**Six-axis palletizing robot arm with stand and carton gripper**

**Who needs it**
- Food and drink plants that stack cartons on two pallets beside a conveyor. They run the robot and pay for its repairs.

**Work**
- 235 kg at the flange, gripper included, at 2.65 m to the wrist centre. The load hangs down, its centre up to 300 mm below the flange and 200 mm off its axis.
- First job: a row of three touching cartons, each 510 × 340 × 370 mm high, 15 kg, with closed lids.
- Rows set down up to 2.2 m from the turning axis, from a pallet deck at 150 mm to a stack top at 1.8 m, within 5 mm.
- Turns 150° each way; a quarter turn, fully loaded at full reach, in 2 s.
- 6 rows a minute, 4,000 hours a year.

**Site**
- Feet within 1.7 × 1.55 m of floor.
- At most 2,500 kg complete, for the plants' fork trucks.
- Dust and splashing water.
- 6 bar air; a separate 400 V drive cabinet.
- Tool face to ISO 9409-1-160-11-M12.

**Safety and repair**
- The arm holds still when power fails, and cartons stay held when air fails.
- A trapped person can be freed by releasing one axis at a time.
- Motors, cables, oil and crash parts are changed on site with hand tools and a small crane.

**Making it**
- 1,000 a year, at a build cost of €40,000 at most.
- The maker is a machine builder with its own iron foundry and gear cutting. Its lathes take work up to 500 mm long, and it has no gear grinder.

# The design

**Holding cartons that touch**

The cartons stand side by side, and the next row will touch them on the pallet, so jaws have no room at the sides. A fork underneath needs a gap to withdraw. The lids are closed, so I hold them by vacuum. Each carton gets 32 foam cells of 40 mm; at −0.2 bar they pull 32 × 1,257 mm² × 0.02 N/mm² = 800 N, against 150 N of weight. Each cell sits behind a 1.2 mm orifice, so one leaking cell doesn't empty the others. Each carton has its own ejector, with a non-return valve for loss of air.

With gripper, the carton's underside hangs 874 mm below the wrist centre. For the lowest and highest layers, with 100 mm to lift over the stack, the wrist must work from 1,024 to 2,404 mm above the floor. An arm bolted to the floor has its shoulder at 780 mm. At 2.2 m out, the top layer would then be 2,484 mm from the shoulder, and the arm spans 2,334. An 800 mm pedestal puts the shoulder at 1,577 mm, near the middle of the work, and both layers are in reach.

**A shoulder that can't carry everything**

The links are 320 mm out to the shoulder, 1,135 to the elbow, and 1,182.5 with a 200 offset to the wrist. With the lower arm at its limit of 85° and the wrist level with the elbow, that reaches 2,650 mm out. Stretched out, load and links weigh on the shoulder with about 13.7 kNm, of which the load is 235 × 9.81 × 2.53 m = 5.8.

A drive for all of that would be about twice the size. A counterweight half a metre behind the shoulder would need 8,100 / (9.81 × 0.5) = 1,650 kg, which breaks the mass limit. A gas cylinder is compact, but the plant would have to watch its pressure. I take nested coil springs: four, 116 N/mm together, pulling through a rod on an ear 200 mm from the axis. They give 17 kN with the arm upright and 41.4 kN at 85°, where the lever is 195 mm, so 8.1 kNm. The worst point moves to about 43°, where the drive must hold an estimated 6.7 kNm. It is rated at 7.0.

The bars are 42CrMo4 at 50 HRC. Full strokes stay under the fatigue limit only if they are shot-peened, so they go out for that.

**Six drives**

One 32 Nm motor serves axes 1 to 3, but the input gear differs, and needs a press to fit. For a change with hand tools each spare must come with its gear pressed in, so the plant stocks three types, not one. Each drives a bought two-stage cycloidal reducer with its own main bearings.

- Axis 1: peak torque is 2.5 × 4,400 = 11 kNm. With about 4,000 kg·m² at full reach it gains 2.75 rad/s², so a quarter turn takes 1.5 s with the top speed of 100°/s. This reducer is hollow, for the cables.
- Axis 3: load 235 × 9.81 × 1.4 m = 3.2 kNm, links about 1.9, together 5.1 against 6.1.
- Axis 6: 235 × 9.81 × 0.2 m = 460 Nm with the flange on edge, against 690 from a 5.2 Nm motor at 161:1.

Tipped to its worst angle, the load puts 235 × 9.81 × 0.54 m = 1.24 kNm on axes 4 and 5. Two more bought reducers would do it, but the cost aim favours our own gear cutting. I use the same three spur stages twice, 124:1, rated at 1.4 kNm. The flanks can't be ground after hardening, so the teeth are hobbed with 0.12 to 0.16 mm of play for growth in the quench. Eccentric sleeves round the pinion bearings then close the two slow meshes to 0.03 to 0.1 mm. That leaves at most 4.5 arc minutes, or 1.3 mm at the far bottom corner of the row.

Axis 4 turns in two spaced bearings. On axis 5 a crossed roller bearing locates the tilting head both ways, because an angular contact pair would push the fork open. A taper bearing on a hollow shaft carries the other side.

**Iron, and a 500 mm lathe**

At a thousand a year patterns pay, and sand-cast ductile iron gives stiff hollow links with bosses and cable pads cast on. Welded boxes would need many more hours; aluminium has under half the stiffness. Link walls are mostly 11 to 14 mm, with 3 mm of stock on machined faces and risers or chills at heavy places. The forearm is a 178 mm tube. At its window, with twice the static load, the stress is about 6.7 kNm / 135 cm³ = 50 MPa. The window's corners raise it, and their fatigue is still to be calculated.

The lathes decide two joints. Roll shaft and forearm would be nearly 800 mm as one piece, so they meet at a flange. The balancer housing is 499 mm as cast, because its end plate is dished to take the rest of the depth.

The pedestal has only straight members, so it is welded from tube 150 mm wide with 6 mm walls. The four seats for the base are milled after stress relief. Shafts and pins are turned, and most of their bearing and seal seats ground. Gear covers are sand-cast aluminium, motor covers gravity die-cast, and sheet-steel brackets and covers laser-cut.

**Cables that twist**

One harness runs from the base through axis 1, over the shoulder and elbow in loops, and through the forearm. Where it twists, the cables lie loose in a braided sleeve that slides on acetal liners. Axis 4 is the hard one: 300° over about 870 mm is 345° a metre, and the cable is rated for 360. Under axis 1 a bow on a sheet pan winds and unwinds.

**Building and mending**

The reducer and centre tube go between frame and base, and this turret is bolted to the pedestal. Reducer 2 and the lower arm follow. The balancer is closed under a press, and two jack screws hold its rod out while the ear shaft goes in. Arm housing and wrist are built on the bench, then bolted on. The harness follows, then the covers, the oil and the gripper.

Motors sit on pilots with four screws and have plugs. Motor 6 is the slowest to change, as its leads thread through the support shaft. Every gearbox has oil plugs; the one under the base is reached through a hatch in the pedestal. A crash on axis 1 is taken by a steel pin under the frame. It has only about 25 mm of room to drop out of a 60 mm socket, so the frame must come off the base to change it. Polyurethane dampers end axes 2 and 3, but need a sum for a crash at full speed; axes 4 to 6 have no hard stops and rely on the controller's limits. Six buttons on the frame each free one brake.

**Check**

- Load and reach: reach met with nothing to spare, 2,650 mm. The 235 kg is within the other drives' ratings, but for axis 2 that isn't shown: its 4% in hand rests on estimated link weights and nominal springs. Both have to be worked out with their tolerances before release. The bearings are to be tested. With the full load held level in front of the flange it would need about 7.4 kNm, so the rating is for hanging loads. The supplier must confirm reducer 1's bearings for about 17 kNm of static tilt. At its gears' peak of 2.8 kNm, axis 5's crossed roller bearing would have an estimated static safety of only 1.1, where about 1.5 is usual for rollers: the teeth would put some 32 kN on it, and the load 7. So the controller caps the torque at 1.7 kNm. With 20 and 7 kN the safety is 1.1 × 39 / 27 = 1.6. Above the load's 1.24 kNm that leaves 0.46 for speeding up, which may slow axis 5.
- First job: weight met, under 100 kg with gripper. In the 1.5 s turn at full reach an outer carton pulls sideways with nearly 200 N; grip to be tested on real lids. The ejectors are made for the plant's 6 bar, but the pressure lost along about 9 m of 8 mm hose, with all three running, has to be worked out.
- Placing height and distance: met at both layers, 2.2 m out.
- Turning: met, 170° each way, of which the new stop's buffers must leave 150°. Quarter turn: 1.5 s calculated, to be tested.
- Six rows a minute and 4,000 hours: to be tested, springs and twisting cables first.
- Within 5 mm: to be tested; the spur gears use up to 1.3 mm each on axes 4 and 5.
- Floor: met, 1,530 × 1,370 mm over the feet. The signal cable bows out to 830 mm from the axis just above the pedestal's top, beyond that area.
- Mass: about 2,155 kg estimated, to be weighed.
- Dust and splashes: missed behind the base's sockets, where the crimp contacts lie open, some at 400 V. They need a sealed box with glands for eight cables and the earth wires; its size, and how the contacts still go in from behind, have to be worked out. Gearboxes, motors and the board recess are sealed, to be tested. The base and the wrist's cable room are only splash-guarded, and rely on sealed plugs.
- Power and air failure: every axis has a spring brake and every ejector a non-return valve; holding to be tested. Release by axis: each brake can be freed alone, in a power cut too, but the push that then moves the axis through its gears is to be measured; a freed axis can drop, and at axis 2 the springs can lift an empty, folded arm, so the arm must first be propped or slung, and tied down as well for axis 2. Without mains the buttons would be dead, so the cabinet has a 24 V, 7 Ah battery for them, which it keeps charged: over six hours at the 0.9 A of one brake. Socket box and stop block are still missing from the model below, which also leaves out the cabinet; the box and the block must be in place before release.
- Repair on site: missed for the stop pin, as lifting off the frame with the arm takes more than a small crane. The pin has no buffer, and a hard crash scraps it. It must give way to a stop block with polyurethane buffers, screwed to the frame from outside, which comes off sideways; buffers, block and screws have to be worked out for ½ × 4,000 × 1.75² = 6.1 kJ, and may take up to 20° of the turn each way. Motors, cables, dampers and oil can be reached with hand tools, motor 6 slowly; times to be tested. How a new harness gets its bow under axis 1 is still open, as the pedestal covers the pan's screws.
- Tool face: met, with eleven M12 threads and a 12 mm pin hole on a 160 mm circle, round a 100 mm bore. With this gripper axis 5 stops at 110° instead of 130°, before the adapter plate meets the wrist.
- Maker's limits: met with this split, except for peening outside and the balancer housing. Its 499 mm leave 1 mm for the spread of a sand casting, which is more, so its rear face must be milled before it is turned. 1,000 a year: to be tested.
- €40,000: not costed yet; that must be done before release. The shared motor, our own spur gears and iron castings serve it.

design.py (build123d, millimetres) builds the pieces and their assembly, and ends with product, the parts list, where each made piece names the folder of its shop programs. Its other words: bodies: what moves as one, the first standing still; joins: how the copies of a body hold; joints: a tree, each at 0 in the pose drawn; loops: pins that close a linkage; couples: gears, screws, belts and cables; springs: their two ends; order: each copy with the way it comes from, and how far; show: about six seconds of the product at work; stands: false if it is held, hung or bolted down; mounted: what a wall, door or bench holds; yearly: how many are made in a year; spec: the ratings, loads, sizes and flows of such a product; drives: what moves each axis; tools: tool points with their payload; harnesses: wires and cables with their ends, holds and runs, cut to length. Part 1 of 5:

FILE: design.py
"""Six-axis palletizing arm, 235 kg at 2.65 m, on its pedestal, with a vacuum gripper and a row of cartons.

Each link has its own frame on its axis: x forward, y to the robot's left, z up.
"""

import math
from bisect import bisect
from collections import defaultdict
from functools import cache
from itertools import accumulate
from typing import NamedTuple

from build123d import *


# ---------------------------------------------------------------- axes
SHOULDER_X, SHOULDER_Z = 320, 780
LOWER_ARM = 1135
ELBOW_OFFSET = 200
FOREARM = 1182.5
TOOL_FACE = 200
POSE = {1: -90, 2: 43.5, 3: -43.5, 4: 0, 5: 90, 6: 0}
RANGE = {1: (-170, 170), 2: (-65, 85), 3: (-180, 70), 4: (-300, 300), 5: (-130, 130), 6: (-360, 360)}
SPEED = {1: 100, 2: 90, 3: 90, 4: 170, 5: 120, 6: 190}
PEAK_CAP = {5: 1700}  # N m, set in the controller to spare the crossed roller bearing

# ---------------------------------------------------------------- shop standards
STOCK = 3  # on the machined faces of castings
WALL = 14
LEAD_IN = 0.8
PLAY = 0.04  # of a pilot in its bore, off the shaft
WIDE_PLAY = 0.12  # the same in a large or milled bore
LIGHT = 0.01  # press fit of a deep groove bearing's inner ring, k5
SNUG = 0.02  # of other inner rings, on the shaft
TIGHT = 0.04  # of a pinion, a small wheel or an outer ring
HEAVY = 0.06  # of the slow wheel, the bushes, the sleeves and the roll bearing's inner ring
SHIM = 0.5  # as drawn; the fitter picks 0.2 to 0.8 for the bearings' preload
DOWEL_SLOT = (8.02, 2)  # for a dowel beside a spigot or another dowel: width, and between its centres
DOWEL_DEPTH = 11  # in the piece that slips over a dowel
G_QUARTER, G_HALF = 13.157, 20.955  # ISO 228 G1/4 and G1/2
PITCH = {4: 0.7, 5: 0.8, 6: 1, 8: 1.25, 10: 1.5, 12: 1.75, 16: 2, 20: 2.5, 24: 3, G_QUARTER: 1.337, G_HALF: 1.814}
TAP_DRILL = {4: 3.3, 5: 4.2, 6: 5, 8: 6.8, 10: 8.5, 12: 10.2, 16: 14, 20: 17.5, 24: 21, G_QUARTER: 11.8, G_HALF: 19}
CLEARANCE = {4: 4.5, 5: 5.5, 6: 6.6, 8: 9, 10: 11, 12: 13.5, 16: 17.5, 20: 22, 24: 26}
HEAD = {4: (7, 3), 5: (8.5, 4), 6: (10, 5), 8: (13, 6), 10: (16, 8), 12: (18, 10), 16: (24, 14), 20: (30, 17)}  # ISO 4762: across, key
GASKET, GASKET_SET = 2, 1.6  # as cut, as squeezed
ZERO_W, ZERO_T, ZERO_SCREWS, ZERO_TIP = 20, 2, (0, 18), 88  # the zero plates of axes 1 and 6
ZERO_PIN = 6  # axes 2 to 5 stand at zero when a gauge pin passes through a reamed hole in each link
SPOT_FACE = {G_QUARTER: 20, G_HALF: 30}  # DIN 3852, for a plug's seal

FRONT, REAR, LEFT, RIGHT, UP, DOWN = (1, 0, 0), (-1, 0, 0), (0, 1, 0), (0, -1, 0), (0, 0, 1), (0, 0, -1)
ON_FLOOR = (Align.CENTER, Align.CENTER, Align.MIN)


# ---------------------------------------------------------------- bought units, insides
class Motor(NamedTuple):
    """An AC servo motor: flange face on z = 0, body above, sockets toward +x."""
    name: str
    frame: float
    flange: float
    pilot: float
    bolt_circle: float
    screw: int
    length: float
    cover: float
    shaft: float
    shank: float  # bore for the pressed pinion
    power: tuple  # thread, y and z of the socket for the phases and PE
    signal: tuple  # the same for resolver, PTC and brake
    torque: float
    amps: float
    kg: float


# Wound for 370 V of back EMF at most at their axes' top speeds
MAIN_MOTOR = Motor("Main motor", 180, 20, 130, 205, 12, 225, 45, 45, 25, (23, 0, 110), (17, 0, 170), 32, 22, 26)
ROLL_MOTOR = Motor("Roll motor", 150, 14, 95, 170, 10, 230, 36, 35, 18, (17, -17, 214), (17, 17, 214), 16, 11, 16)
BEND_MOTOR = Motor("Bend motor", 150, 14, 95, 170, 10, 175, 36, 35, 18, (20, 0, 150), (), 12, 6, 12)  # one elbow gland, with flying leads
TURN_MOTOR = Motor("Turn motor", 100, 10, 60, 115, 6, 208, 34, 25, 14, (20, 0, 72), (), 5.2, 5, 6)  # one gland, with flying leads
ELBOW_GLAND = (BEND_MOTOR.frame / 2 + 4, 0, BEND_MOTOR.length)  # its mouth, which looks along the motor
PILOT_LENGTH, SHANK_LENGTH = 10, 28
MOTOR_SCREW_L = {12: 35, 10: 25, 6: 16}


class Reducer(NamedTuple):
    """A two-stage cycloidal reducer: the case's mounting face on z = 0, its pilot below, the output face above."""
    name: str
    flange: float
    thick: float
    pilot: float
    deep: float
    case_circle: float
    case_screws: tuple  # count, size
    output: float
    high: float
    output_circle: float
    output_screws: tuple
    bore: float
    pinion: float
    ratio: float
    rated: float
    kg: float


REDUCER_1 = Reducer("Reducer 1", 420, 28, 370, 40, 396, (24, 12), 330, 90, 270, (16, 16), 110, 59, 180, 4400, 82)
REDUCER_2 = Reducer("Reducer 2", 400, 28, 340, 45, 370, (24, 12), 270, 75, 190, (14, 16), 44, 36, 270, 7000, 72)
REDUCER_3 = Reducer("Reducer 3", 370, 28, 310, 40, 340, (20, 12), 240, 70, 190, (12, 16), 44, 36, 236, 6100, 57)
REDUCER_6 = Reducer("Reducer 6", 196, 16, 160, 25, 179, (12, 8), 130, 42, 76, (8, 10), 24, 18, 161, 780, 9)
CYCLOID, SPUR = (0.82, 2.5), (0.94, 2)  # efficiency, and peak over rated torque
SPIGOT = 6  # depth of a link's recess for a reducer's output
FIRST_STAGE = 16  # width of the spur gears on the crankshafts
CENTRE_GEAR, SUN_GEAR = 340, 152
OIL_WAY, OIL_WAY_SEAL = (150, 22.5), 20  # radius and angle of the drain through the carrier of reducer 1; its O-ring


class Bearing(NamedTuple):
    """The outer ring's back lies on z = 0."""
    name: str
    sold_as: str
    bore: float
    outside: float
    wide: float
    grams: float
    count: int  # balls or rollers
    taper: tuple = ()  # widths of the inner and the outer ring, roller, angle of the outer raceway
    tight: float = TIGHT  # of the outer ring; less where no shim sets the play
    crossed: float = 0  # diameter of crossed rollers

    @property
    def seat(self):
        return self.outside - self.tight


ROLL_BEARING = Bearing("Roll bearing", "taper roller bearing 32930", 150, 210, 38, 3900, 34, (38, 30, 14, 12.3))
WHEEL_BEARING = Bearing("Wheel bearing", "angular contact ball bearing 71824", 120, 150, 16, 560, 30)
BEND_BEARING = Bearing("Bend bearing", "crossed roller bearing RB 12016 C0", 120, 150, 16, 720, 48, tight=0, crossed=6)  # locates axis 5 both ways, so that the tooth force doesn't spread the fork
SUPPORT_BEARING = Bearing("Support bearing", "taper roller bearing 32912", 60, 85, 17, 290, 32, (17, 14, 5.6, 12.4))
PINION_BEARING = Bearing("Pinion bearing", "taper roller bearing 30204", 20, 47, 15.25, 120, 14, (14, 12, 6.3, 13.134))
CRADLE_BEARING = Bearing("Cradle bearing", "deep groove ball bearing 6309 C3", 45, 100, 25, 830, 8, tight=0)
CENTRE_BEARING = Bearing("Centre bearing", "deep groove ball bearing 61824-2RS", 120, 150, 16, 540, 28, tight=0)
EAR_BEARING = Bearing("Ear bearing", "sealed spherical roller bearing 22206-2RS C3", 30, 62, 25, 340, 12, tight=SNUG)

# Shaft seals: shaft, bore, width
TUBE_SEAL, ROLL_SEAL, REAR_SEAL, BEND_SEAL, SUPPORT_SEAL, CRADLE_SEAL = (100, 120, 12), (180, 210, 12), (70, 90, 10), (125, 140, 10), (70, 85, 7), (60, 100, 10)
BULKHEAD = (16, 1.5)  # mounting thread of the tool lines' fittings
PINION_SHIM = (20, 28)  # DIN 988
DAMPER, ELBOW_DAMPER, DAMPER_STUD = (80, 60), (70, 60), (16, 20)  # across and high; 2.5 and 1.1 kJ

# ---------------------------------------------------------------- pedestal
PEDESTAL_W, PEDESTAL_D = 1400, 1240  # depth
PEDESTAL_H = 800  # feet
TOP_T = 30
LEG, BEAM_H, TUBE_WALL = 150, 180, 6
BRACE_RUN = 370  # from the leg to the brace's far edge
FOOT, FOOT_T, ANCHOR_PITCH = 280, 20, 220
HATCH = (600, 220, 60, (-100, 0))  # under the base, for the oil drain
LEG_X, LEG_Y = (PEDESTAL_W - LEG) / 2, (PEDESTAL_D - LEG) / 2
LEG_L = PEDESTAL_H - TOP_T - FOOT_T
BEAM_L, SIDE_BEAM_L = PEDESTAL_W - 2 * LEG, PEDESTAL_D - 2 * LEG

# ---------------------------------------------------------------- base
BASE_FRONT, BASE_REAR, BASE_W = 377, 627, 720
SOLE, FLANGE_TOP, FOOT_TOP = 6, 34, 67
BASE_BOLT_PAIR = ((325, 240), (250, 312))
NECK_R, NECK_TOP = 228, 280
BASE_SEAT, BASE_CEILING = 200, 175
TUNNEL_W, TUNNEL_H = 380, 170
PANEL_W, PANEL_H, PANEL_T, PANEL_Z = 320, 128, 5, 86
PANEL_RIM = 20
TUBE_FLANGE, TUBE_FLANGE_T, TUBE_BORE = 130, 5, 90
PAN_R, PAN_T, PAN_Z, PAN_REAR = 334, 2, 14, 290  # the cable pan closes the bell from below
TUBE_LINER_BORE, TUBE_LINER_GRIP = 74, 40
STOP_R, STOP_D, STOP_TIP, STOP_SEAT = 300, 50, 208, 340
STOP_SHANK, STOP_SOCKET, STOP_TOP = 45, 60, 420
STOP_LUG_TOP = 245

# ---------------------------------------------------------------- frame
SKIRT_R = 242
FRAME_SEAT = BASE_SEAT + REDUCER_1.high
DECK_UNDER, DECK = 364, 385
CEILING, SEAL_BOSS, OIL_LEVEL = 366, (176, 400), 360  # over the centre gear, whose teeth the oil covers
MOTOR_1_AT = (-130, 152, 402)
RING_R, DISH_R = 215, 174
PYLON_RIGHT, PYLON_LEFT, PYLON_FOOT = 25, 200, (-28, 338)
MOTOR_2_Y = 120
BOX_X, BOX_Z, BOX_W, BOX_H, BOX_Y, BOX_RIM = 200, 536, 196, 246, 285, 20
COVER_T, STANDOFF, BOARD_T = 4, 12, 1.6
SMB_W, BRAKE_W, BOARD_H, BOARD_R, BOARD_MARGIN = 94, 48, 150, 3, 6
SMB_AT, BRAKE_AT, BATTERY_AT = (26, 22), (-50, 22), (0, -80)  # on the board cover
BUTTON_PITCH, BUTTON_X = 20, -10
GUARD_W, GUARD_H, GUARD_L, GUARD_T = 26, 24, 150, 2

# ---------------------------------------------------------------- balancer, z along its rod from the trunnions
TRUNNION = (-325, -125, 665)
EAR_RADIUS = 200
CRADLE_IN, CRADLE_OUT, CRADLE_R = 170, 220, 66
CRADLE_BAR_X, CRADLE_BAR_TOP = -294, 445  # the bar that ties the cradle's cheeks
CAN_R, CAN_WALL, CAN_FLANGE_R = 154, 10, 170
CAN_REAR, CAN_SEAT, CAN_FRONT, CAN_NOSE = -128, 348, 360, 368
TRUNNION_FACE, TRUNNION_BOSS = 160, 110
TRUNNION_PILOT, TRUNNION_FLANGE, TRUNNION_FLANGE_T, TRUNNION_CIRCLE = 55, 98, 15, 78
END_PLATE_T, END_PLATE_H = 15, 43  # dished, so that the housing is short enough for the lathe
RAM_HOLE, JACK_PITCH = 70, 112  # in the end plate, under its cap
ROD_D, ROD_L, ROD_THREAD, ROD_THREAD_L, ROD_RELIEF = 50, 466, 24, 31, 6
ROD_PLAY, CHROME = 0.06, 0.02  # of the plated rod in its bushes; the plating, a side
GUIDE_PILOT, GUIDE_STEM, GUIDE_FLANGE, GUIDE_T, GUIDE_SUNK, GUIDE_L = 96, 88, 142, 18, 16, 185
BUSH, BUSH_CLOSES = (50, 60, 40), 0.06  # ISO 2795; its bore is sold this much over size, and is H7 once it is pressed in on a sizing mandrel
EAR_R, EAR_W, EAR_NECK, EAR_SHAFT_D, EAR_TIP_D = 48, 40, 80, 43, 28
CIRCLIP_GROOVE = (65, 2.15)  # DIN 472, 62 x 2
PISTON_DISH, PISTON_T = 52, 10
# Bar, outside, working coils, free length and hand, which alternates so that no coil enters its neighbour's gaps
SPRINGS = {"Outer spring": (26, 278, 6.1, 655, "right"), "Middle spring": (21, 216, 7.6, 609, "left"),
           "Inner spring": (16, 164, 9.8, 587, "right"), "Core spring": (12, 122, 12.8, 559, "left")}
# 116 N/mm together: 17 kN upright, and 41 kN at full stretch, where 15% of the travel is left before solid.
# With coil curvature the bars see 580 MPa in shear up to 60 degrees of axis 2 and 755 at full stretch: 35 and 45% of their strength.
SPRING_HRC = 50
SPRING_STEP, SPRING_PLAY = 7, 1  # each seat stands a step above the one outside it, and so centres that spring

# ---------------------------------------------------------------- lower arm
# Along the arm: z, rear, front, right, left, fullness
ARM_ROWS = [(-180, -126, 222, -248, -60, 4), (130, -116, 256, -254, -56, 4), (290, -82, 250, -262, -54, 4), (450, -78, 238, -277, -58, 4),
            (600, -92, 228, -298, -82, 4), (730, -106, 222, -318, -126, 4), (830, -118, 217, -333, -180, 4), (920, -130, 210, -343, -214, 4),
            (1030, -152, 198, -347, -222, 4), (1310, -172, 182, -348, -222, 4)]
ARM_ENDS = {"start": 180, "end": 175}
ARM_WALL = 12
HUB_R, CUP_R, HUB_WALL = 140, 116, 28
SHOULDER_FACE = PYLON_RIGHT - REDUCER_2.high
ELBOW_SEAT = -142
ELBOW_FACE = ELBOW_SEAT - REDUCER_3.high
SHOULDER_RIM, ELBOW_RIM = -256, -354
LUG_R, LUG_GAP, LUG_T = 52, 54, 30
LUG_BACK = 6  # closes the ear shaft's bore in the inner lug, which passes beside the rear damper and its anvil
CORE_HOLES, CORE_HOLE_D = ((62, 508), (52, 730)), 82
BRACKET_T, BRACKET_W, BRACKET_TAB, BRACKET_HOLE = 4, 70, 40, (24, 124)

# ---------------------------------------------------------------- spur train of axes 4 and 5, z up from the floor of its chamber
MODULES = (4, 2, 1.25)  # from the output back to the motor
WHEEL_TEETH, PINION_TEETH = (55, 90, 109), (15, 17, 17)
SHIFT = 0.15  # keeps the slow pinion free of undercut
# Of the meshes' 0.16, 0.12 and 0.12 of play as hobbed, growth and run-out in the quench take 0.14, 0.11 and 0.09 at the very worst.
# Set by their sleeves, the two slow meshes run with 0.03 to 0.1, which is 1.5 to 4.5 arcmin at the axis.
BACKLASH = dict(zip(MODULES, (0.08, 0.06, 0.06)))  # off each tooth
ECCENTRIC_D, THROW = 56, 0.1  # the sleeves round the pinion bearings, by whose angle the two slow meshes are set
CHAMBER, CHAMBER_RIM, MOTOR_FACE = 88, 20, -30
WHEEL_PAD, PINION_PAD = 186, 72
LOW_PLANE, HIGH_PLANE, FAST_PLANE = (7, 55), (57, 85), (4, 24)
HUB_END, WHEEL_PILOT, WHEEL_CIRCLE = -30, 80, 98
WHEEL_DISH, WHEEL_WEB, FAST_HUB_END = 170, 24, 31
KEYWAY = 3.3
SPUR_RATIO = math.prod(WHEEL_TEETH) / math.prod(PINION_TEETH)
SPUR_RATED = 1400  # N m: 215 MPa at the roots and 990 on the flanks of the last stage; 430 and 1400 at peak
ROLL_TRAIN, BEND_TRAIN = (15, 25, -97), (180, 180, 180)  # direction from each shaft to the next

# ---------------------------------------------------------------- arm housing and forearm
# Along axis 4: x, right, left, bottom, top, fullness above and below, widest line
HOUSING_ROWS = [(-110, -127, 127, 86, 334, (2.6, 2), 205), (-60, -127, 127, 86, 348, (3.6, 2), 210), (140, -127, 127, 84, 348, (3.6, 2), 210),
                (190, -127, 127, 78, 340, (2.8, 2), 205), (235, -122, 122, 78, 324, (2, 2), 200)]
ROLL_FLOOR, NOSE_X, NOSE_R = -120, 266, 132
DRUM_R, MOTOR_3_Y = 194, 60
BEVEL_R, BEVEL = 255, 25  # on the anvil's outer edge, which passes the lower arm while the damper is squeezed
LID_H, LID_LAND = 26, 5  # a cover's rim is wider than its case's by the land, which leaves 6 or more of wall behind the counterbores
CAP_R, CAP_H, CAP_WALL = 88, 27, 14
LINER_D, LINER_BORE = 58, 40
SHAFT_D, SHAFT_BORE, SHAFT_FRONT = 124, 75, 274
FOREARM_BORE, ROLL_LINER_BORE = 62, 50
ARM_TUBE_R, ARM_TUBE_WALL, ARM_FLANGE_R, ARM_FLANGE_T = 89, 11, 116, 22
WINDOW_X, WINDOW_H = (350, 530), 86

# ---------------------------------------------------------------- wrist
WRIST_L = 490
FORK_GAP, FORK_THROAT = 104, 231
BEND_FLOOR, WRIST_LEFT, TRAY_FLOOR = -130, 140, 116
BEND_NIP = 0.2  # the bend bearing stands proud of its seat, so that the retaining ring clamps it on the shoulder
CABLE_COVER_H, CABLE_RIM = 48, 16
TILT_SIDE, TILT_REAR = 100, -62
MOTOR_6_X = TURN_MOTOR.power[2]  # puts its gland on axis 5
DISC_D, DISC_T, DISC_BORE, DISC_CIRCLE, DISC_RECESS = 200, 30, 100, 160, 4  # ISO 9409-1-160-11-M12
TURN_SEAT = TOOL_FACE - DISC_T + DISC_RECESS - REDUCER_6.high

# ---------------------------------------------------------------- gripper, z up from its adapter plate
UNION_H, UNION_D, UNION_BORE, UNION_BLOCK, UNION_SPIGOT = 48, 216, 188, 120, 5  # takes air and signals over axis 6: its band of 42 holds air groove, two seals, bearing and eight tracks
UNION_SUNK, ADAPTER_T = 22, 40  # it stands in a recess of the adapter plate
UNION_PORTS = (UNION_H - UNION_SUNK) / 2
STAY_W, STAY_T, STAY_Z, STAY_SCREWS = 22, 3, UNION_D / 2 + 2, (88, 106, TOOL_FACE - 12)
HEAD_W, HEAD_D, HEAD_H, HEAD_T = 356, 300, 244, 20
HEAD_WINDOW = (256, 186)
PAD_W, PAD_L, PAD_T, FOAM_T = 490, 1000, 15, 25
FOAM_SET = 18  # as the vacuum squeezes it
CARTON = (510, 340, 370)
CELL_D, CELL_PITCH, CELL_COUNT = 40, (56, 68), (8, 4)  # over each carton, with none on its seam: 800 N at -0.2 bar for its 150
CHANNEL_W, CHANNEL_DEPTH = 12, 4
ORIFICE_D, ORIFICE_T = 1.2, 1  # an open cell leaks only 10 l/min, so the others hold
EJECTORS, EJECTOR_H, EJECTOR_STUB = ((-110, -250), (55, 0), (-70, 250)), 95, 10
VALVE, VALVE_AT = (60, 120, 150), (-40, 0)
SWITCHES, SWITCH_H = ((-160, -250), (110, 0), (-20, 250)), 32  # one over each carton
TANK_D, TANK_L, TANK_AT = 103, 290, (10, -345)  # 2 litres


# ================================================================ features
class Holes(NamedTuple):
    """A pattern of holes. The points lie on the face that they start from; a counterbore rises from there."""
    name: str
    kind: str  # drilled, tapped or reamed
    out: tuple
    points: list
    d: float
    depth: float
    through: bool = False
    counterbore: tuple = ()  # diameter, height
    screw: int = 0
    fine: float = 0  # pitch, if not the coarse one
    countersink: float = 0

    @property
    def pitch(self):
        return self.fine or PITCH.get(self.d, 0)

    @property
    def tap_drill(self):
        return self.d - self.fine if self.fine else TAP_DRILL[self.d]


class Seat(NamedTuple):
    """A machined face, round or square, and the bores under it as (diameter, depth from the face)."""
    name: str
    out: tuple
    at: tuple
    face: float
    bores: tuple = ()
    square: bool = False

    @property
    def corner(self):
        return self.face // 10 + 2


class Clip(NamedTuple):
    """A P-clip round a bundle of diameter d, on a cast pad that reaches down by foot."""
    at: tuple
    along: tuple
    up: tuple
    d: int
    foot: float = 0

    @property
    def plane(self):
        up = Vector(self.up).normalized()
        return Plane(Vector(self.at) - up * (self.d / 2 + 3), x_dir=Vector(self.along).cross(up), z_dir=up)

    @property
    def hole(self):
        return tapped("clip screw", tuple(self.plane.z_dir), lay(self.plane, [(self.d / 2 + 9, 0)]), 6, 12)


def tapped(name, out, points, size, depth, through=False, counterbore=()):
    return Holes(name, "tapped", out, points, size, depth, through, counterbore)


def cleared(name, out, points, size, grip, counterbore=()):
    return Holes(name, "drilled", out, points, CLEARANCE[size], grip, True, counterbore, size)


def drilled(name, out, points, d, depth):
    return Holes(name, "drilled", out, points, d, depth, True)


def reamed(name, out, points, d, depth, through=False):
    return Holes(name, "reamed", out, points, d, depth, through)


def oil_port(out, at, depth, size=G_HALF):
    return tapped("oil port", out, [at], size, depth, True, (SPOT_FACE[size], STOCK + 1))


def zero_hole(out, at, depth, through=True):
    return reamed("zero pin", out, [at], ZERO_PIN, depth, through)


def polar(r, angle, about=(0, 0)):
    return about[0] + r * math.cos(math.radians(angle)), about[1] + r * math.sin(math.radians(angle))


def facing(at, out):
    """The plane at a point whose z looks out."""
    out = Vector(out).normalized()
    across = Vector(LEFT if abs(out.X) > 0.01 and abs(out.Y) < 0.9 else FRONT)
    return Plane(at, x_dir=across - out * across.dot(out), z_dir=out)


def side_view(y):
    """Sketch plane with x forward and z up; it extrudes to the right."""
    return Plane.XZ.offset(-y)


def at_side(y, radius, angle, about=(0, 0)):
    x, z = polar(radius, angle, about)
    return x, y, z


def lay(plane, points, z=0):
    return [tuple(plane.from_local_coords((x, y, z))) for x, y in points]


def circle_of(at, out, diameter, count):
    return lay(facing(at, out), [polar(diameter / 2, 360 * (k + 0.5) / count) for k in range(count)])


def corners(w, h, about=(0, 0)):
    return [(about[0] + i * w / 2, about[1] + j * h / 2) for i, j in ((1, 1), (-1, 1), (-1, -1), (1, -1))]


def hull(circles, inset=0):
    """The face inside a belt round circles (x, y, r), listed anticlockwise."""
    pairs = list(zip(circles, circles[1:] + circles[:1]))
    normals = [math.degrees(math.atan2(b[1] - a[1], b[0] - a[0]) - math.acos((a[2] - b[2]) / math.dist(a[:2], b[:2]))) for a, b in pairs]
    edges = []
    for k, (a, b) in enumerate(pairs):
        sweep_angle = (normals[k] - normals[k - 1]) % 360
        edges.append(Edge.make_three_point_arc(*[polar(a[2] - inset, normals[k - 1] + sweep_angle * f, a) for f in (0, 0.5, 1)]))
        edges.append(Edge.make_line(polar(a[2] - inset, normals[k], a), polar(b[2] - inset, normals[k], b)))
    return Face(Wire(edges))


def along_rim(circles, inset, count, shift=0.0):
    """Evenly spaced points round a hull, starting from its foremost point."""
    rim = hull(circles, inset).outer_wire()
    start = max(range(720), key=lambda k: rim.position_at(k / 720).X) / 720
    spots = [rim.position_at((start + (k + shift) / count) % 1) for k in range(count)]
    return [(round(p.X), round(p.Y)) for p in spots]


def outline(points):
    """The face inside corners (x, y), or (x, y, radius) where one is rounded."""
    face = Face(Wire.make_polygon([p[:2] for p in points]))
    for x, y, radius in (p for p in points if len(p) == 3):
        face = face.fillet_2d(radius, [face.vertices().sort_by_distance((x, y, 0))[0]])
    return face


def spin(profile, plane=Plane.XY, mode=Mode.ADD):
    """Revolves a profile of (r, z) about the plane's z."""
    upright = Plane(plane.origin, x_dir=plane.x_dir, z_dir=-plane.y_dir)
    return revolve(upright * outline(profile), Axis(plane.origin, plane.z_dir), mode=mode)


def prism(face, plane, length, mode=Mode.ADD):
    return extrude(plane * face, length, dir=plane.z_dir, mode=mode)


def boss(at, out, d, length, mode=Mode.ADD):
    """A cylinder from its face at a point back into the piece."""
    return prism(Face(Wire.make_circle(d / 2)), facing(at, out), -length, mode)


def oblong(w, h, r, about=(0, 0)):
    return outline([(x, y, r) for x, y in corners(w, h, about)])


def stepped(outside, inside=(), edge=LEAD_IN, sharp=0):
    """The profile of a turned piece from its steps (diameter, from, to), rising in z, with every outer corner chamfered but those of the diameter sharp."""
    skin = [(d / 2, z) for d, low, high in outside for z in (low, high)]
    bore = [(d / 2, z) for d, low, high in inside for z in (low, high)] or [(0, skin[0][1]), (0, skin[-1][1])]
    loop, profile = [Vector(p) for p in skin + bore[::-1]], []
    for before, here, after in zip(loop[-1:] + loop, loop, loop[1:] + loop[:1]):
        a, b = here - before, after - here
        cut = min(edge, a.length / 2.5, b.length / 2.5) if here.X not in (0, sharp / 2) and a.cross(b).Z > 0 else 0
        profile += [here - a.normalized() * cut, here + b.normalized() * cut] if cut else [here]
    return [(round(p.X, 3), round(p.Y, 3)) for p in profile]


def hole_profile(holes):
    r, deep = holes.d / 2, holes.depth
    top = [(0, holes.counterbore[1]), (holes.counterbore[0] / 2, holes.counterbore[1]), (holes.counterbore[0] / 2, 0), (r, 0)] if holes.counterbore else [(0, 1), (r, 1)]
    if holes.countersink:
        top = [(0, 1), (holes.countersink / 2 + 1, 1), (r, r - holes.countersink / 2)]
    if holes.through:
        return top + [(r, -deep - 1), (0, -deep - 1)]
    core = holes.tap_drill / 2 if holes.kind == "tapped" else r - (0.1 if holes.d <= 13 else 0.25) * (holes.kind == "reamed")
    deep, end = (deep, deep + 2 * holes.pitch) if holes.kind == "tapped" else (deep + 1, deep + 1)
    return top + [*dict.fromkeys([(r, -deep), (core, -deep), (core, -end)]), (0, -end - 0.6 * core)]


def drill(*patterns):
    tools = []
    for holes in patterns:
        tool = Solid.revolve(Plane.XZ * outline(hole_profile(holes)), 360, Axis.Z)
        tools += [facing(p, holes.out).location * tool for p in holes.points]
    add(tools, mode=Mode.SUBTRACT)


def machine(*seats):
    """Faces each seat and bores its steps, each with a lead-in."""
    for seat in seats:
        plane, profile, top = facing(seat.at, seat.out), [], 0
        if seat.face:
            prism(oblong(seat.face, seat.face, seat.corner) if seat.square else Face(Wire.make_circle(seat.face / 2)), plane, STOCK + 1, Mode.SUBTRACT)
        for d, depth in seat.bores:
            profile += [(d / 2 + LEAD_IN, -top), (d / 2, -top - LEAD_IN), (d / 2, -depth)]
            top = depth
        if profile:
            spin([(0, 0), *profile, (0, -top)], plane, Mode.SUBTRACT)


def core_out(*seats):
    """The bores of seats as they are cast, smaller by the stock."""
    for seat in seats:
        for d, depth in seat.bores:
            boss(Vector(seat.at) + Vector(seat.out) * (STOCK + 1), seat.out, d - 2 * STOCK, depth + 1, Mode.SUBTRACT)


def port_bosses(ports, length):
    for port in ports:
        boss(Vector(port.points[0]) + Vector(port.out) * STOCK, port.out, port.counterbore[0] + 6, length + STOCK)


def clip_pads(clips):
    for clip in clips:
        prism(oblong(clip.d / 2 + 30, 22, 8, (clip.d / 4 + 5, 0)), clip.plane, -clip.foot)


def threads(*patterns):
    return [{"male": False, "d": h.d, "pitch": h.pitch, "from": p, "to": tuple(Vector(p) - Vector(h.out) * h.depth)} for h in patterns for p in h.points]


# ---------------------------------------------------------------- sculpted bodies
def cross_section(x, y0, y1, z0, z1, above, below, mid):
    """A superellipse across x, widest at the height mid; 2 is an ellipse, 4 nearly square."""
    y, half, edges = (y0 + y1) / 2, (y1 - y0) / 2, []
    for high, power in ((z1 - mid, above), (z0 - mid, below)):
        turns = [k * math.pi / 400 for k in range(401)]
        rise = [math.sin(t) ** (2 / power) if 0 < k < 400 else 0 for k, t in enumerate(turns)]
        fine = [Vector(x, y + half * math.copysign(abs(math.cos(t)) ** (2 / power), math.cos(t)), mid + high * r) for t, r in zip(turns, rise)]
        run = [0, *accumulate((b - a).length for a, b in zip(fine, fine[1:]))]
        spots = [(bisect(run, s) - 1, s) for s in (run[-1] * k / 12 for k in range(1, 12))]
        points = [fine[0], *(fine[i] + (fine[i + 1] - fine[i]) * ((s - run[i]) / (run[i + 1] - run[i])) for i, s in spots), fine[-1]]
        ways = [Vector(0, 0, math.copysign(run[-1] / 12, way * high)) for way in (1, -1)]
        edges.append(Edge.make_spline(points, ways, parameters=list(range(13)), scale=False))
    return Wire(edges)


def even(rows, count):
    """Rows at even steps, on curves through the given ones that never overshoot them."""
    steps = [math.hypot(b[0] - a[0], max(abs(v - u) for u, v in zip(a[1:5], b[1:5]))) for a, b in zip(rows, rows[1:])]
    rates = [[(v - u) / h for u, v in zip(a, b)] for a, b, h in zip(rows, rows[1:], steps)]
    slopes = [rates[0], *([2 * p * q / (p + q) if p * q > 0 else 0 for p, q in zip(a, b)] for a, b in zip(rates, rates[1:])), rates[-1]]
    for i in range(count):
        s, k = i * sum(steps) / (count - 1), 0
        while k < len(steps) - 1 and s > steps[k]:
            s, k = s - steps[k], k + 1
        t, h = s / steps[k], steps[k]
        yield [(1 + 2 * t) * (1 - t) ** 2 * a + t * (1 - t) ** 2 * h * p + t * t * (3 - 2 * t) * b + t * t * (t - 1) * h * q
               for a, b, p, q in zip(rows[k], rows[k + 1], slopes[k], slopes[k + 1])]


def barrel_end(row, depth):
    """Rows that close an end as a barrel about z."""
    x, y0, y1, z0, z1, above, below, mid = row
    y = (y0 + y1) / 2
    shares = [(f, 1 - 1.3 * (1 - f) ** 4) for f in (0.12, 0.2, 0.3, 0.4, 0.5, 0.6, 0.7, 0.8, 0.87, 0.93, 0.97, 0.99, 1)]
    return [(x + depth * (1 - math.sqrt(1 - f * f)), y + (y0 - y) * f, y + (y1 - y) * f, mid + (z0 - mid) * g, mid + (z1 - mid) * g, above, below, mid) for f, g in shares]


def sculpt(rows, wall=0, start=0, end=0, at=Plane.XY, count=12, ruled=False):
    """A smooth solid through rows (x, y0, y1, z0, z1, fullness, mid); with a wall, the room inside it."""
    rows = [(*r[:5], *(r[5] if isinstance(r[5], tuple) else (r[5], r[5])), r[6] if len(r) > 6 else (r[3] + r[4]) / 2) for r in rows]
    near = [(rows[max(k - 1, 0)], rows[min(k + 1, len(rows) - 1)]) for k in range(len(rows))]
    rows = [(r[0], *(r[i] + wall * math.hypot(1, (b[i] - a[i]) / (b[0] - a[0])) * (1 if i % 2 else -1) for i in range(1, 5)), *r[5:]) for r, (a, b) in zip(rows, near)]
    if start:
        rows = barrel_end((rows[0][0] + wall, *rows[0][1:]), start - wall) + rows[1:]
    if end:
        rows = rows[:-1] + barrel_end((rows[-1][0] - wall, *rows[-1][1:]), wall - end)[::-1]
    return Solid.make_loft([at * cross_section(*r) for r in even(rows, count)], ruled)


# ================================================================ pedestal
def box_tube(w, h, length):
    with BuildPart() as tube:
        with BuildSketch(Plane.YZ):
            RectangleRounded(w, h, 2 * TUBE_WALL)
            RectangleRounded(w - 2 * TUBE_WALL, h - 2 * TUBE_WALL, TUBE_WALL, mode=Mode.SUBTRACT)
        extrude(amount=length / 2, both=True)
    return tube.part


def vent(height):
    return drilled("vent for welding", DOWN, [(0, 0, -height / 2)], 6, TUBE_WALL)


def make_leg():
    with BuildPart() as leg:
        add(box_tube(LEG, LEG, LEG_L))
        drill(vent(LEG))
    return leg.part


def beam(length, *holes):
    with BuildPart() as tube:
        add(box_tube(LEG, BEAM_H, length))
        drill(vent(BEAM_H), *holes)
    return tube.part


def make_beam():
    return beam(BEAM_L)


def make_side_beam():
    return beam(SIDE_BEAM_L)


BASE_FEET = [[(i * x, j * y) for x, y in BASE_BOLT_PAIR] for i, j in corners(2, 2)]
BASE_BOLTS = [p for foot in BASE_FEET for p in foot]
GUIDE_PINS = corners(*map(sum, zip(*BASE_BOLT_PAIR)))[::3]
CROSS_BEAM_Y = GUIDE_PINS[0][1]
CROSS_BEAM_HOLES = drilled("room for the base bolts", UP, [(x, y - CROSS_BEAM_Y, BEAM_H / 2) for x, y in BASE_BOLTS if y > 0], 30, TUBE_WALL)


def make_cross_beam():
    return beam(SIDE_BEAM_L, CROSS_BEAM_HOLES)


BRACE_L = BRACE_RUN * math.sqrt(2) - LEG  # on its middle line


def make_brace():
    with BuildPart() as brace:
        add(box_tube(LEG, LEG, BRACE_L + 2 * LEG))
        for way in (1, -1):
            split(bisect_by=Plane((way * BRACE_L / 2, 0, 0), z_dir=(way, 0, 1)), keep=Keep.BOTTOM)
        drill(vent(LEG))
    return brace.part


FOOT_HOLES = drilled("floor anchors", UP, lay(Plane.XY, corners(ANCHOR_PITCH, ANCHOR_PITCH), FOOT_T), 22, FOOT_T)


def make_foot():
    with BuildPart() as foot:
        prism(oblong(FOOT, FOOT, 20), Plane.XY, FOOT_T)
        drill(FOOT_HOLES)
    return foot.part


CONDUIT, SIGNAL_CABLE = 54, 12
FLOOR_CLIPS = {f"floor {k}": Clip((x, y, CONDUIT / 2 + 3), FRONT, UP, CONDUIT) for k, (x, y) in enumerate(((150, 445), (250, -550), (-150, -445)), 1)}
SIGNAL_CLIPS = {f"floor {k}": Clip((x, y, SIGNAL_CABLE / 2 + 3), FRONT, UP, SIGNAL_CABLE) for k, (x, y) in enumerate(((-380, 540), (200, 540), (280, -640), (-380, -660)), 1)}
FOOT_SEAT_R = 40
SEAT_HOLES = [tapped("base bolts", UP, lay(Plane.XY, BASE_BOLTS, -STOCK), 24, TOP_T - STOCK, True), reamed("guide pin", UP, lay(Plane.XY, GUIDE_PINS, -STOCK), 16, 20)]
TOP_HOLES = [clip.hole for clip in (*FLOOR_CLIPS.values(), *SIGNAL_CLIPS.values())]


def top_outline():
    return (oblong(PEDESTAL_D, PEDESTAL_W, 2 * TUBE_WALL) - oblong(*HATCH)).face()


def make_top_plate():
    """The four seats of the base's feet are milled into one plane, within 0.2, after welding."""
    with BuildPart() as plate:
        prism(top_outline(), Plane.XY, -TOP_T)
        for foot in BASE_FEET:
            prism(hull([(*p, FOOT_SEAT_R) for p in foot]), Plane.XY, -STOCK, Mode.SUBTRACT)
        drill(*SEAT_HOLES, *TOP_HOLES)
    return plate.part


# ================================================================ seats of the bought units
def motor_seat(motor, at, out, room=()):
    return Seat(motor.name, out, at, motor.frame + 4, ((motor.pilot, PILOT_LENGTH + 1), *room), True)


def motor_taps(motor, at, out):
    return tapped(motor.name, out, circle_of(at, out, motor.bolt_circle, 4), motor.screw, math.ceil(MOTOR_SCREW_L[motor.screw] - motor.flange + 1.5 * PITCH[motor.screw]))


def case_taps(reducer, at, out):
    count, size = reducer.case_screws
    return tapped(reducer.name, out, circle_of(at, out, reducer.case_circle, count), size, 2 * size + 1)


def output_holes(reducer, at, out, grip, counterbore=(28, 8)):
    count, size = reducer.output_screws
    return cleared(reducer.name, out, circle_of(at, out, reducer.output_circle, count), size, grip, counterbore)


def dowel_hole(at, out, circle, depth=DOWEL_DEPTH):
    return reamed("dowel", out, lay(facing(at, out), [(circle / 2, 0)]), 8, depth)


def flange_pins(at, out, circle):
    """What locates a link on a flange: the middle of the spigot, and the dowel."""
    return [at, *dowel_hole(at, out, circle).points]


def dowel_slot(pins):
    """The ends of the slot that points at the first pin, so that the second only stops the piece turning."""
    first, second = (Vector(*p) for p in pins)
    return [second + (second - first).normalized() * way * DOWEL_SLOT[1] / 2 for way in (-1, 1)]


def cut_dowel_slot(pins, depth, out=DOWN):
    plane = facing(pins[1], out)
    ends = [plane.to_local_coords(end) for end in dowel_slot(pins)]
    prism(hull([(end.X, end.Y, DOWEL_SLOT[0] / 2) for end in ends]), plane, -depth, Mode.SUBTRACT)


ZERO_1 = Plane((0, -SKIRT_R - 4, FRAME_SEAT + 36), x_dir=DOWN, z_dir=RIGHT)
ZERO_6 = Plane((STAY_SCREWS[0], 0, -DISC_D / 2 - 2), x_dir=FRONT, z_dir=DOWN)


def zero_pad(plane, depth):
    prism(hull([(x, 0, ZERO_W / 2 + 1) for x in ZERO_SCREWS]), plane, -depth)


def zero_taps(plane):
    return tapped("zero plate", tuple(plane.z_dir), lay(plane, [(x, 0) for x in ZERO_SCREWS]), 4, 10)


def zero_mark(radius, z):
    """The hole that a zero plate's notch points at."""
    return reamed("zero mark", RIGHT, [(0, -radius, z)], 4, 4)


# ================================================================ base
PANEL = facing((-BASE_REAR, 0, PANEL_Z), REAR)
PANEL_SCREWS = corners(PANEL_W - PANEL_RIM, PANEL_H - PANEL_RIM) + corners((PANEL_W - PANEL_RIM) / 3, PANEL_H - PANEL_RIM)
BASE_CLIPS = {"base": Clip((-330, -40, 60), (2, -1, 0), DOWN, 30, 84)}
PAN_SCREWS = [polar(PAN_R - 12, angle) for angle in range(0, 360, 72)]
BASE_SEATS = [Seat("reducer 1", UP, (0, 0, BASE_SEAT + SPIGOT), 370, ((REDUCER_1.output, SPIGOT), (TUBE_FLANGE, SPIGOT + TUBE_FLANGE_T)))]
BASE_HOLES = {
    "feet": cleared("base bolts", UP, lay(Plane.XY, BASE_BOLTS, FOOT_TOP), 24, FOOT_TOP, (50, 5)),
    "pin": reamed("guide pin", DOWN, lay(Plane.XY, GUIDE_PINS[:1]), 16, 22),
    "drain": oil_port(DOWN, (*polar(*OIL_WAY), BASE_CEILING), BASE_SEAT - BASE_CEILING, G_QUARTER),
    "reducer": output_holes(REDUCER_1, (0, 0, BASE_CEILING), DOWN, BASE_SEAT - BASE_CEILING),
    "panel": tapped("connector plate", REAR, lay(PANEL, PANEL_SCREWS), 6, 13),
    "clip": BASE_CLIPS["base"].hole,
    "pan": tapped("cable pan", DOWN, lay(Plane.XY, PAN_SCREWS, PAN_Z), 6, 12),
    "earth": tapped("earth screw", REAR, [(60 - BASE_REAR, 126, 116)], 6, 13),
    "zero": zero_mark(SKIRT_R, ZERO_1.origin.Z - ZERO_TIP),
    "fixture": drilled("fixture holes", UP, lay(Plane.XY, corners(340, 676), FLANGE_TOP), 8, FLANGE_TOP - SOLE),
}
BASE_PINS = flange_pins((0, 0, BASE_SEAT), UP, REDUCER_1.output_circle)
PIN_SLOT = [(GUIDE_PINS[1][0], GUIDE_PINS[1][1] + way, 8.02) for way in (-2, 2)]  # the second guide pin only stops the base turning


@cache
def base_casting():
    ceiling, pad = BASE_CEILING - STOCK, BASE_SEAT + SPIGOT + STOCK
    with BuildPart() as base:
        prism(oblong(2 * BASE_FRONT, BASE_W, 110), Plane.XY.offset(SOLE), FLANGE_TOP - SOLE)
        fillet(base.edges().group_by(Axis.Z)[-1], 6)
        spin([(0, SOLE), (350, SOLE), (350, 92, 50), (298, 172, 50), (NECK_R, 204, 20), (NECK_R, NECK_TOP, 4), (NECK_R - 13, NECK_TOP), (NECK_R - 13, 192, 6), (184, 192, 6), (182, pad), (0, pad)])
        tunnel = [(-TUNNEL_W / 2, SOLE), (TUNNEL_W / 2, SOLE), (TUNNEL_W / 2 - 6, TUNNEL_H, 30), (6 - TUNNEL_W / 2, TUNNEL_H, 30)]
        prism(outline(tunnel), Plane.YZ.offset(-BASE_REAR), 410)
        for foot in BASE_FEET:  # each with a rib up the bell
            pair = [(*p, 33) for p in foot]
            prism(hull(pair), Plane.XY.offset(-STOCK), FOOT_TOP + 2 * STOCK)
            rib = Plane((0, 0, 0), x_dir=(pair[0][0] + pair[1][0], pair[0][1] + pair[1][1], 0), z_dir=(pair[0][1] + pair[1][1], -pair[0][0] - pair[1][0], 0))
            prism(outline([(240, 40), (424, 40), (420, 80, 20), (322, 190, 30), (240, 194)]), rib.offset(-9), 18)
        for angle in range(15, 360, 30):  # gussets round the neck
            prism(outline([(NECK_R - 6, 186), (266, 182), (266, 194), (NECK_R - 6, 226)]), Plane.XZ.rotated((0, 0, angle)).offset(-7), 14)
        prism(oblong(70, 48, 8, (-STOP_R, 0)), Plane.XY.offset(STOP_LUG_TOP), -95)  # the stop pin's lug
        spin([(0, 0), (338, 0), (338, 88, 40), (291, 161, 40), (255, ceiling), (0, ceiling)], mode=Mode.SUBTRACT)
        room = [(12 - TUNNEL_W / 2, 0), (TUNNEL_W / 2 - 12, 0), (TUNNEL_W / 2 - 18, TUNNEL_H - 12, 18), (18 - TUNNEL_W / 2, TUNNEL_H - 12, 18)]
        prism(outline(room), Plane.YZ.offset(20 - BASE_REAR), 400, Mode.SUBTRACT)
        prism(oblong(PANEL_W - 2 * PANEL_RIM, PANEL_H - 2 * PANEL_RIM, 12), PANEL, -21, Mode.SUBTRACT)
        clip_pads(BASE_CLIPS.values())
        for x, y in PAN_SCREWS:  # lugs for the cable pan
            prism(hull([(x, y, 10), (1.04 * x, 1.04 * y, 14)]), Plane.XY.offset(PAN_Z), 20)
        prism(oblong(70, 22, 8, (22, 0)), facing(BASE_HOLES["earth"].points[0], REAR), -22)
        boss(BASE_HOLES["zero"].points[0], RIGHT, ZERO_W, 18)
        core_out(*BASE_SEATS)
        boss((0, 0, pad), UP, TUBE_BORE + 10, 50, Mode.SUBTRACT)
        boss((340, 0, 185), (3, 0, 2), 38, 80, Mode.SUBTRACT)  # vent
    return base.part


def make_base():
    with BuildPart() as base:
        add(base_casting())
        split(bisect_by=Plane.XY)
        machine(*BASE_SEATS)
        drill(*BASE_HOLES.values())
        cut_dowel_slot(BASE_PINS, DOWEL_DEPTH, UP)
        prism(hull(PIN_SLOT), Plane.XY, BASE_HOLES["pin"].depth, Mode.SUBTRACT)
    return base.part


# ================================================================ end stops of axes 2 and 3
class Stop(NamedTuple):
    """In side view: two strikers on the lower arm, and between them an anvil with a damper on each side."""
    about: tuple
    y: float
    radius: float
    damper: tuple
    faces: tuple  # angles of the strikers' faces at zero
    travel: tuple  # of each toward its damper

    @property
    def angles(self):
        """Where they meet: one degree past the end of the range."""
        return [face + end + math.copysign(1, end) for face, end in zip(self.faces, self.travel)]

    @property
    def taps(self):
        outs = [at_side(0, 1, angle - math.copysign(90, end)) for angle, end in zip(self.angles, self.travel)]
        feet = [Vector(at_side(self.y, self.radius, angle, self.about)) - Vector(out) * self.damper[1] for angle, out in zip(self.angles, outs)]
        return [tapped("damper", out, [tuple(foot)], DAMPER_STUD[0], DAMPER_STUD[1] + 3) for foot, out in zip(feet, outs)]


def anvil(stop, left, right):
    half = stop.damper[0] / 2 - 1
    first, second = ([polar(way * half, angle, tap.points[0][::2]) for way in (-1, 1)] for angle, tap in zip(stop.angles, stop.taps))
    prism(outline([(*p, 2) for p in first + second[::-1]]), side_view(left), left - right)


def strikers(stop, about, radii, degrees, left, rights):
    for face, end, right in zip(stop.faces, stop.travel, rights):
        back = face - math.copysign(degrees, end)
        sector = [polar(r, face, about) for r in radii] + [polar(r, back, about) for r in radii[::-1]]
        prism(outline([(*p, 4) for p in sector]), side_view(left), left - right)

SHOULDER = (SHOULDER_X, SHOULDER_Z)
SHOULDER_STOP = Stop(SHOULDER, -18, 252, DAMPER, (192, 25), [-end for end in RANGE[2]])
ELBOW_STOP = Stop((0, 0), -168, 235, ELBOW_DAMPER, (266, 312), RANGE[3])
ZERO_2, ZERO_3, ZERO_4, ZERO_5 = (258, 185), (212, 272), 117, 85  # radius and angle of the zero pins


# ================================================================ frame
REDUCER_1_AT, REDUCER_2_AT, MOTOR_2_AT = (0, 0, FRAME_SEAT), (SHOULDER_X, PYLON_RIGHT, SHOULDER_Z), (SHOULDER_X, MOTOR_2_Y, SHOULDER_Z)
BOX = facing((BOX_X, BOX_Y, BOX_Z), LEFT)
BOX_SCREWS = corners(BOX_W - BOX_RIM, 90) + corners(120, BOX_H - BOX_RIM)
CRADLES = [facing(Vector(TRUNNION) + Vector(out) * CRADLE_OUT, out) for out in (LEFT, RIGHT)]
CRADLE_CAP_CIRCLE = 116
CENTRE_SEAT = CENTRE_BEARING.wide + 0.3  # with the centre gear's end float
TUBE_SEAL_Z = CEILING + CENTRE_SEAT + 2
FRAME_CLIPS = {"deck": Clip((115, -30, 470), (2, -1, 0), UP, 30, 72), "deck edge": Clip((250, -190, 462), RIGHT, UP, 30, 70)}
GROMMET_WALL, GROMMET_L = 15, 20
GROMMETS = {  # place, way out, bore
    "wall": ((225, 37, 440), RIGHT, 28),
    "plug 1": ((22, MOTOR_1_AT[1], MOTOR_1_AT[2] + MAIN_MOTOR.power[2]), REAR, 28),
    "box rear": ((43, MOTOR_1_AT[1], MOTOR_1_AT[2] + MAIN_MOTOR.signal[2]), REAR, 12),
    "box front": ((BOX_X + (BOX_W - BOX_RIM) / 2, 240, 458), FRONT, 16),
}
FRAME_SEATS = [
    Seat("reducer 1", DOWN, REDUCER_1_AT, 2 * SKIRT_R + 4, ((REDUCER_1.pilot, REDUCER_1.deep + 2),)),
    Seat("centre bearing", DOWN, (0, 0, CEILING), CENTRE_GEAR + 6, ((CENTRE_BEARING.seat, CENTRE_SEAT),)),
    Seat("tube seal", DOWN, (0, 0, CEILING + CENTRE_SEAT), 0, ((CENTRE_BEARING.outside - 8, 2), (TUBE_SEAL[1], 2 + TUBE_SEAL[2]))),
    Seat("stop pin", DOWN, (STOP_R, 0, STOP_SEAT), 84, ((STOP_SHANK, STOP_SOCKET),)),
    motor_seat(MAIN_MOTOR, MOTOR_1_AT, UP),
    Seat("reducer 2", RIGHT, REDUCER_2_AT, REDUCER_2.flange + 6, ((REDUCER_2.pilot, REDUCER_2.deep + 2),)),
    motor_seat(MAIN_MOTOR, MOTOR_2_AT, LEFT),
    *[Seat("cradle bearing", tuple(p.z_dir), tuple(p.origin), 2 * CRADLE_R, ((CRADLE_BEARING.seat, CRADLE_OUT - CRADLE_IN + 4),)) for p in CRADLES],
]
LEVEL_PLUG = (60, -290, OIL_LEVEL + 7)
FRAME_HOLES = {
    "reducer 1": case_taps(REDUCER_1, REDUCER_1_AT, DOWN),
    "reducer 2": case_taps(REDUCER_2, REDUCER_2_AT, RIGHT),
    "motor 1": motor_taps(MAIN_MOTOR, MOTOR_1_AT, UP),
    "motor 2": motor_taps(MAIN_MOTOR, MOTOR_2_AT, LEFT),
    "stop pin": cleared("stop pin", UP, [(STOP_R, 0, STOP_TOP)], 12, STOP_TOP - STOP_SEAT - STOP_SOCKET),
    "cover": tapped("board cover", LEFT, lay(BOX, BOX_SCREWS), 6, 13),
    "oil 1": oil_port(UP, (-60, -135, DECK + 4), DECK + 4 - CEILING),
    "level way": Holes("level way", "drilled", RIGHT, [LEVEL_PLUG], 14, 132),
    "oil 1 level": oil_port(RIGHT, LEVEL_PLUG, 18)._replace(through=False),
    "oil 2": oil_port(LEFT, (SHOULDER_X + 40, MOTOR_2_Y, SHOULDER_Z + 125), 23),
    "oil 2 drain": oil_port(LEFT, (SHOULDER_X + 40, MOTOR_2_Y, SHOULDER_Z - 125), 23),
    "zero": zero_taps(ZERO_1),
    "zero 2": zero_hole(RIGHT, at_side(PYLON_RIGHT + 3, *ZERO_2, SHOULDER), 26),
    "lifting eye": tapped("lifting eye", UP, [(SHOULDER_X + 10, 62, SHOULDER_Z + RING_R + 35)], 16, 28),
    "accessory": tapped("accessory hole", LEFT, [(20, SKIRT_R + 2, 308)], 16, 20),
    **{f"cap {k}": tapped("cradle cap", tuple(p.z_dir), circle_of(p.origin, p.z_dir, CRADLE_CAP_CIRCLE, 4), 6, 14) for k, p in enumerate(CRADLES)},
    **{f"damper {k}": tap for k, tap in enumerate(SHOULDER_STOP.taps)},
    **{name: clip.hole for name, clip in FRAME_CLIPS.items()},
}
FRAME_PORTS = [holes for name, holes in FRAME_HOLES.items() if name.startswith("oil")]


@cache
def frame_casting():
    wall_y = PYLON_RIGHT + 3
    pylon = [(PYLON_FOOT[0] + 12, DECK - 8, 12), (PYLON_FOOT[1] - 12, DECK - 8, 12), (*SHOULDER, RING_R)]
    deck = [(305, -175, 40), (305, 170, 40), (0, 0, SKIRT_R + 10), (-196, 218, 32), (-292, 78, 30), (-292, -320, 30), (-170, -320, 30)]
    cheek = [(-296, 400, 22), (-250, 400, 22), (-276, 520, 50), (TRUNNION[0], TRUNNION[2], CRADLE_R + 4)]
    with BuildPart() as room:  # behind the board cover
        prism(outline([(8, DECK + 4, 6), (270, DECK + 4), (270, 700), (105, 700), (75, 690)]), side_view(PYLON_LEFT - WALL), PYLON_LEFT - WALL - 46)
        boss((SHOULDER_X, PYLON_LEFT, SHOULDER_Z), LEFT, 2 * (DISH_R + WALL), 200, Mode.SUBTRACT)
        prism(oblong(BOX_W - 2 * BOX_RIM, BOX_H - 2 * BOX_RIM, 12), BOX.offset(STOCK), 46 - BOX_Y - STOCK)
        boss((SHOULDER_X, MOTOR_2_Y - 3, SHOULDER_Z), LEFT, REDUCER_2.flange + 6, 100, Mode.SUBTRACT)
        boss((0, 0, DECK + 70), UP, TUBE_SEAL[0] + 36, 70, Mode.SUBTRACT)
        boss((0, 0, SEAL_BOSS[1]), UP, SEAL_BOSS[0], 20, Mode.SUBTRACT)
    with BuildPart() as frame:
        prism(hull(pylon), side_view(PYLON_LEFT), PYLON_LEFT - wall_y)
        fillet(frame.edges().group_by(Axis.Y)[-1], 10)
        spin([(0, -3), (DISH_R - 6, -3, 12), (DISH_R, 69), (DISH_R + 12, 83), (0, 83)], facing(MOTOR_2_AT, LEFT), Mode.SUBTRACT)
        scoop = outline([(280, 420), (338, 420, 10), (478, 650, 10), (440, 700), (280, 700)])
        prism(scoop, side_view(PYLON_LEFT), PYLON_LEFT - MOTOR_2_Y + 3, Mode.SUBTRACT)
        prism((scoop - Pos(*SHOULDER) * Face(Wire.make_circle(RING_R - 10))).face(), side_view(PYLON_LEFT), PYLON_LEFT - 76, Mode.SUBTRACT)
        prism(oblong(BOX_W, BOX_H, 30), BOX.offset(STOCK), 40 - BOX_Y)
        prism(hull(deck), Plane.XY.offset(DECK_UNDER), DECK - DECK_UNDER)
        spin([(0, FRAME_SEAT - STOCK), (SKIRT_R, FRAME_SEAT - STOCK), (SKIRT_R, 312, 6), (SKIRT_R - 16, 326, 10), (SKIRT_R - 16, 346, 10), (SKIRT_R + 4, DECK_UNDER), (0, DECK_UNDER)])
        prism(oblong(MAIN_MOTOR.frame, MAIN_MOTOR.frame, 18), facing(MOTOR_1_AT, UP).offset(STOCK), -30)
        prism(oblong(MAIN_MOTOR.frame, MAIN_MOTOR.frame, 18), facing(MOTOR_2_AT, LEFT).offset(STOCK), -10)
        boss((*MOTOR_1_AT[:2], DECK), UP, 108, 68)
        boss((0, 0, SEAL_BOSS[1]), UP, SEAL_BOSS[0], 20)
        boss((STOP_R, 0, STOP_TOP), UP, 80, STOP_TOP - STOP_SEAT + STOCK)
        boss((SHOULDER_X, PYLON_RIGHT - STOCK, SHOULDER_Z), RIGHT, REDUCER_2.flange + 2, 10)
        for plane in CRADLES:  # the balancer's cradle is cast on
            with BuildPart() as arm:
                prism(hull(cheek), side_view(max(plane.origin.Y - 2 * plane.z_dir.Y, plane.offset(CRADLE_IN - CRADLE_OUT).origin.Y)), CRADLE_OUT - CRADLE_IN - 2)
                fillet(arm.edges().filter_by(Plane.XZ), 5)
            prism(hull(cheek[2:], 8), side_view(plane.offset(STOCK).origin.Y), 10 * plane.z_dir.Y)
        prism(outline([(-312, DECK - 2), (-278, DECK - 2), (CRADLE_BAR_X + 10, CRADLE_BAR_TOP, 8), (CRADLE_BAR_X - 10, CRADLE_BAR_TOP, 8)]), side_view(60), 370)
        prism(outline([(-260, DECK - 2), (-150, DECK - 2), (-240, 540)]), side_view(-310), 20)
        for tip, root in (((-312, 70), (-200, 70)), ((-296, -322), (-50, -208)), ((-296, -322), (-178, -118))):  # ribs that lead the balancer's pull into the skirt
            run = Vector(root) - Vector(tip)
            rib = [(0, DECK_UNDER + 4), (0, DECK_UNDER - 4), (75, 302), (run.length, 302), (run.length, DECK_UNDER + 4)]
            prism(outline(rib), Plane(tip, x_dir=run, z_dir=run.cross(Vector(UP))).offset(-13), 26)
        anvil(SHOULDER_STOP, wall_y + 10, SHOULDER_STOP.y - DAMPER[0] / 2)
        prism(hull([(*polar(*ZERO_2, SHOULDER), 14), (*polar(RING_R - 5, ZERO_2[1], SHOULDER), 24)]), side_view(wall_y), -FRAME_HOLES["zero 2"].depth)
        boss(FRAME_HOLES["lifting eye"].points[0], UP, 60, 45)
        boss(FRAME_HOLES["accessory"].points[0], LEFT, 30, 24)
        boss(LEVEL_PLUG, RIGHT, 30, 120)
        port_bosses(FRAME_PORTS, 32)
        clip_pads(FRAME_CLIPS.values())
        zero_pad(ZERO_1, 24)
        add(room.part, mode=Mode.SUBTRACT)
        core_out(*FRAME_SEATS)
        boss((0, 0, CEILING - STOCK), UP, CENTRE_GEAR + 12, 60, Mode.SUBTRACT)
        spin([(0, DECK_UNDER), (TUBE_SEAL[0] / 2 + 4, DECK_UNDER), (TUBE_SEAL[0] / 2 + 4, DECK + 35, 20), (20, DECK + 85), (0, DECK + 85)], mode=Mode.SUBTRACT)
        boss(MOTOR_1_AT, UP, 76, 72, Mode.SUBTRACT)
        boss((SHOULDER_X, MOTOR_2_Y - 22, SHOULDER_Z), LEFT, 300, 40, Mode.SUBTRACT)
        boss(MOTOR_2_AT, LEFT, 76, 30, Mode.SUBTRACT)
        for p in FRAME_HOLES["motor 2"].points:  # keeps the motor's screws out of the oil
            boss(p, LEFT, 24, 30)
        for at, out, bore in GROMMETS.values():
            boss(Vector(at) + Vector(out) * 22, out, bore + 2 * GROMMET_WALL, 44, Mode.SUBTRACT)
    return frame.part


def make_frame():
    with BuildPart() as frame:
        add(frame_casting())
        split(bisect_by=BOX, keep=Keep.BOTTOM)
        machine(*FRAME_SEATS)
        drill(*FRAME_HOLES.values())
    return frame.part


# ================================================================ lower arm
EAR_ANGLE = math.degrees(math.atan2(TRUNNION[2] - SHOULDER_Z, TRUNNION[0] - SHOULDER_X))  # the balancer is slackest with the arm upright
EAR_X, EAR_Z = polar(EAR_RADIUS, EAR_ANGLE)
EAR_SHAFT_AT, EAR_SHAFT_CIRCLE = (EAR_X, TRUNNION[1] - LUG_GAP / 2 - LUG_T, EAR_Z), 62
HUBS = [(REDUCER_2, SHOULDER_FACE, SHOULDER_RIM, 0), (REDUCER_3, ELBOW_FACE, ELBOW_RIM, LOWER_ARM)]
ARM_CLIPS = {"arm low": Clip((CORE_HOLES[0][0] + 20, -228, CORE_HOLES[0][1]), UP, LEFT, 30, 32), "arm high": Clip((CORE_HOLES[1][0] + 20, -262, CORE_HOLES[1][1]), UP, LEFT, 30, 32)}
ARM_PAD = facing((78, -168, 823), (0, *polar(1, 25)))
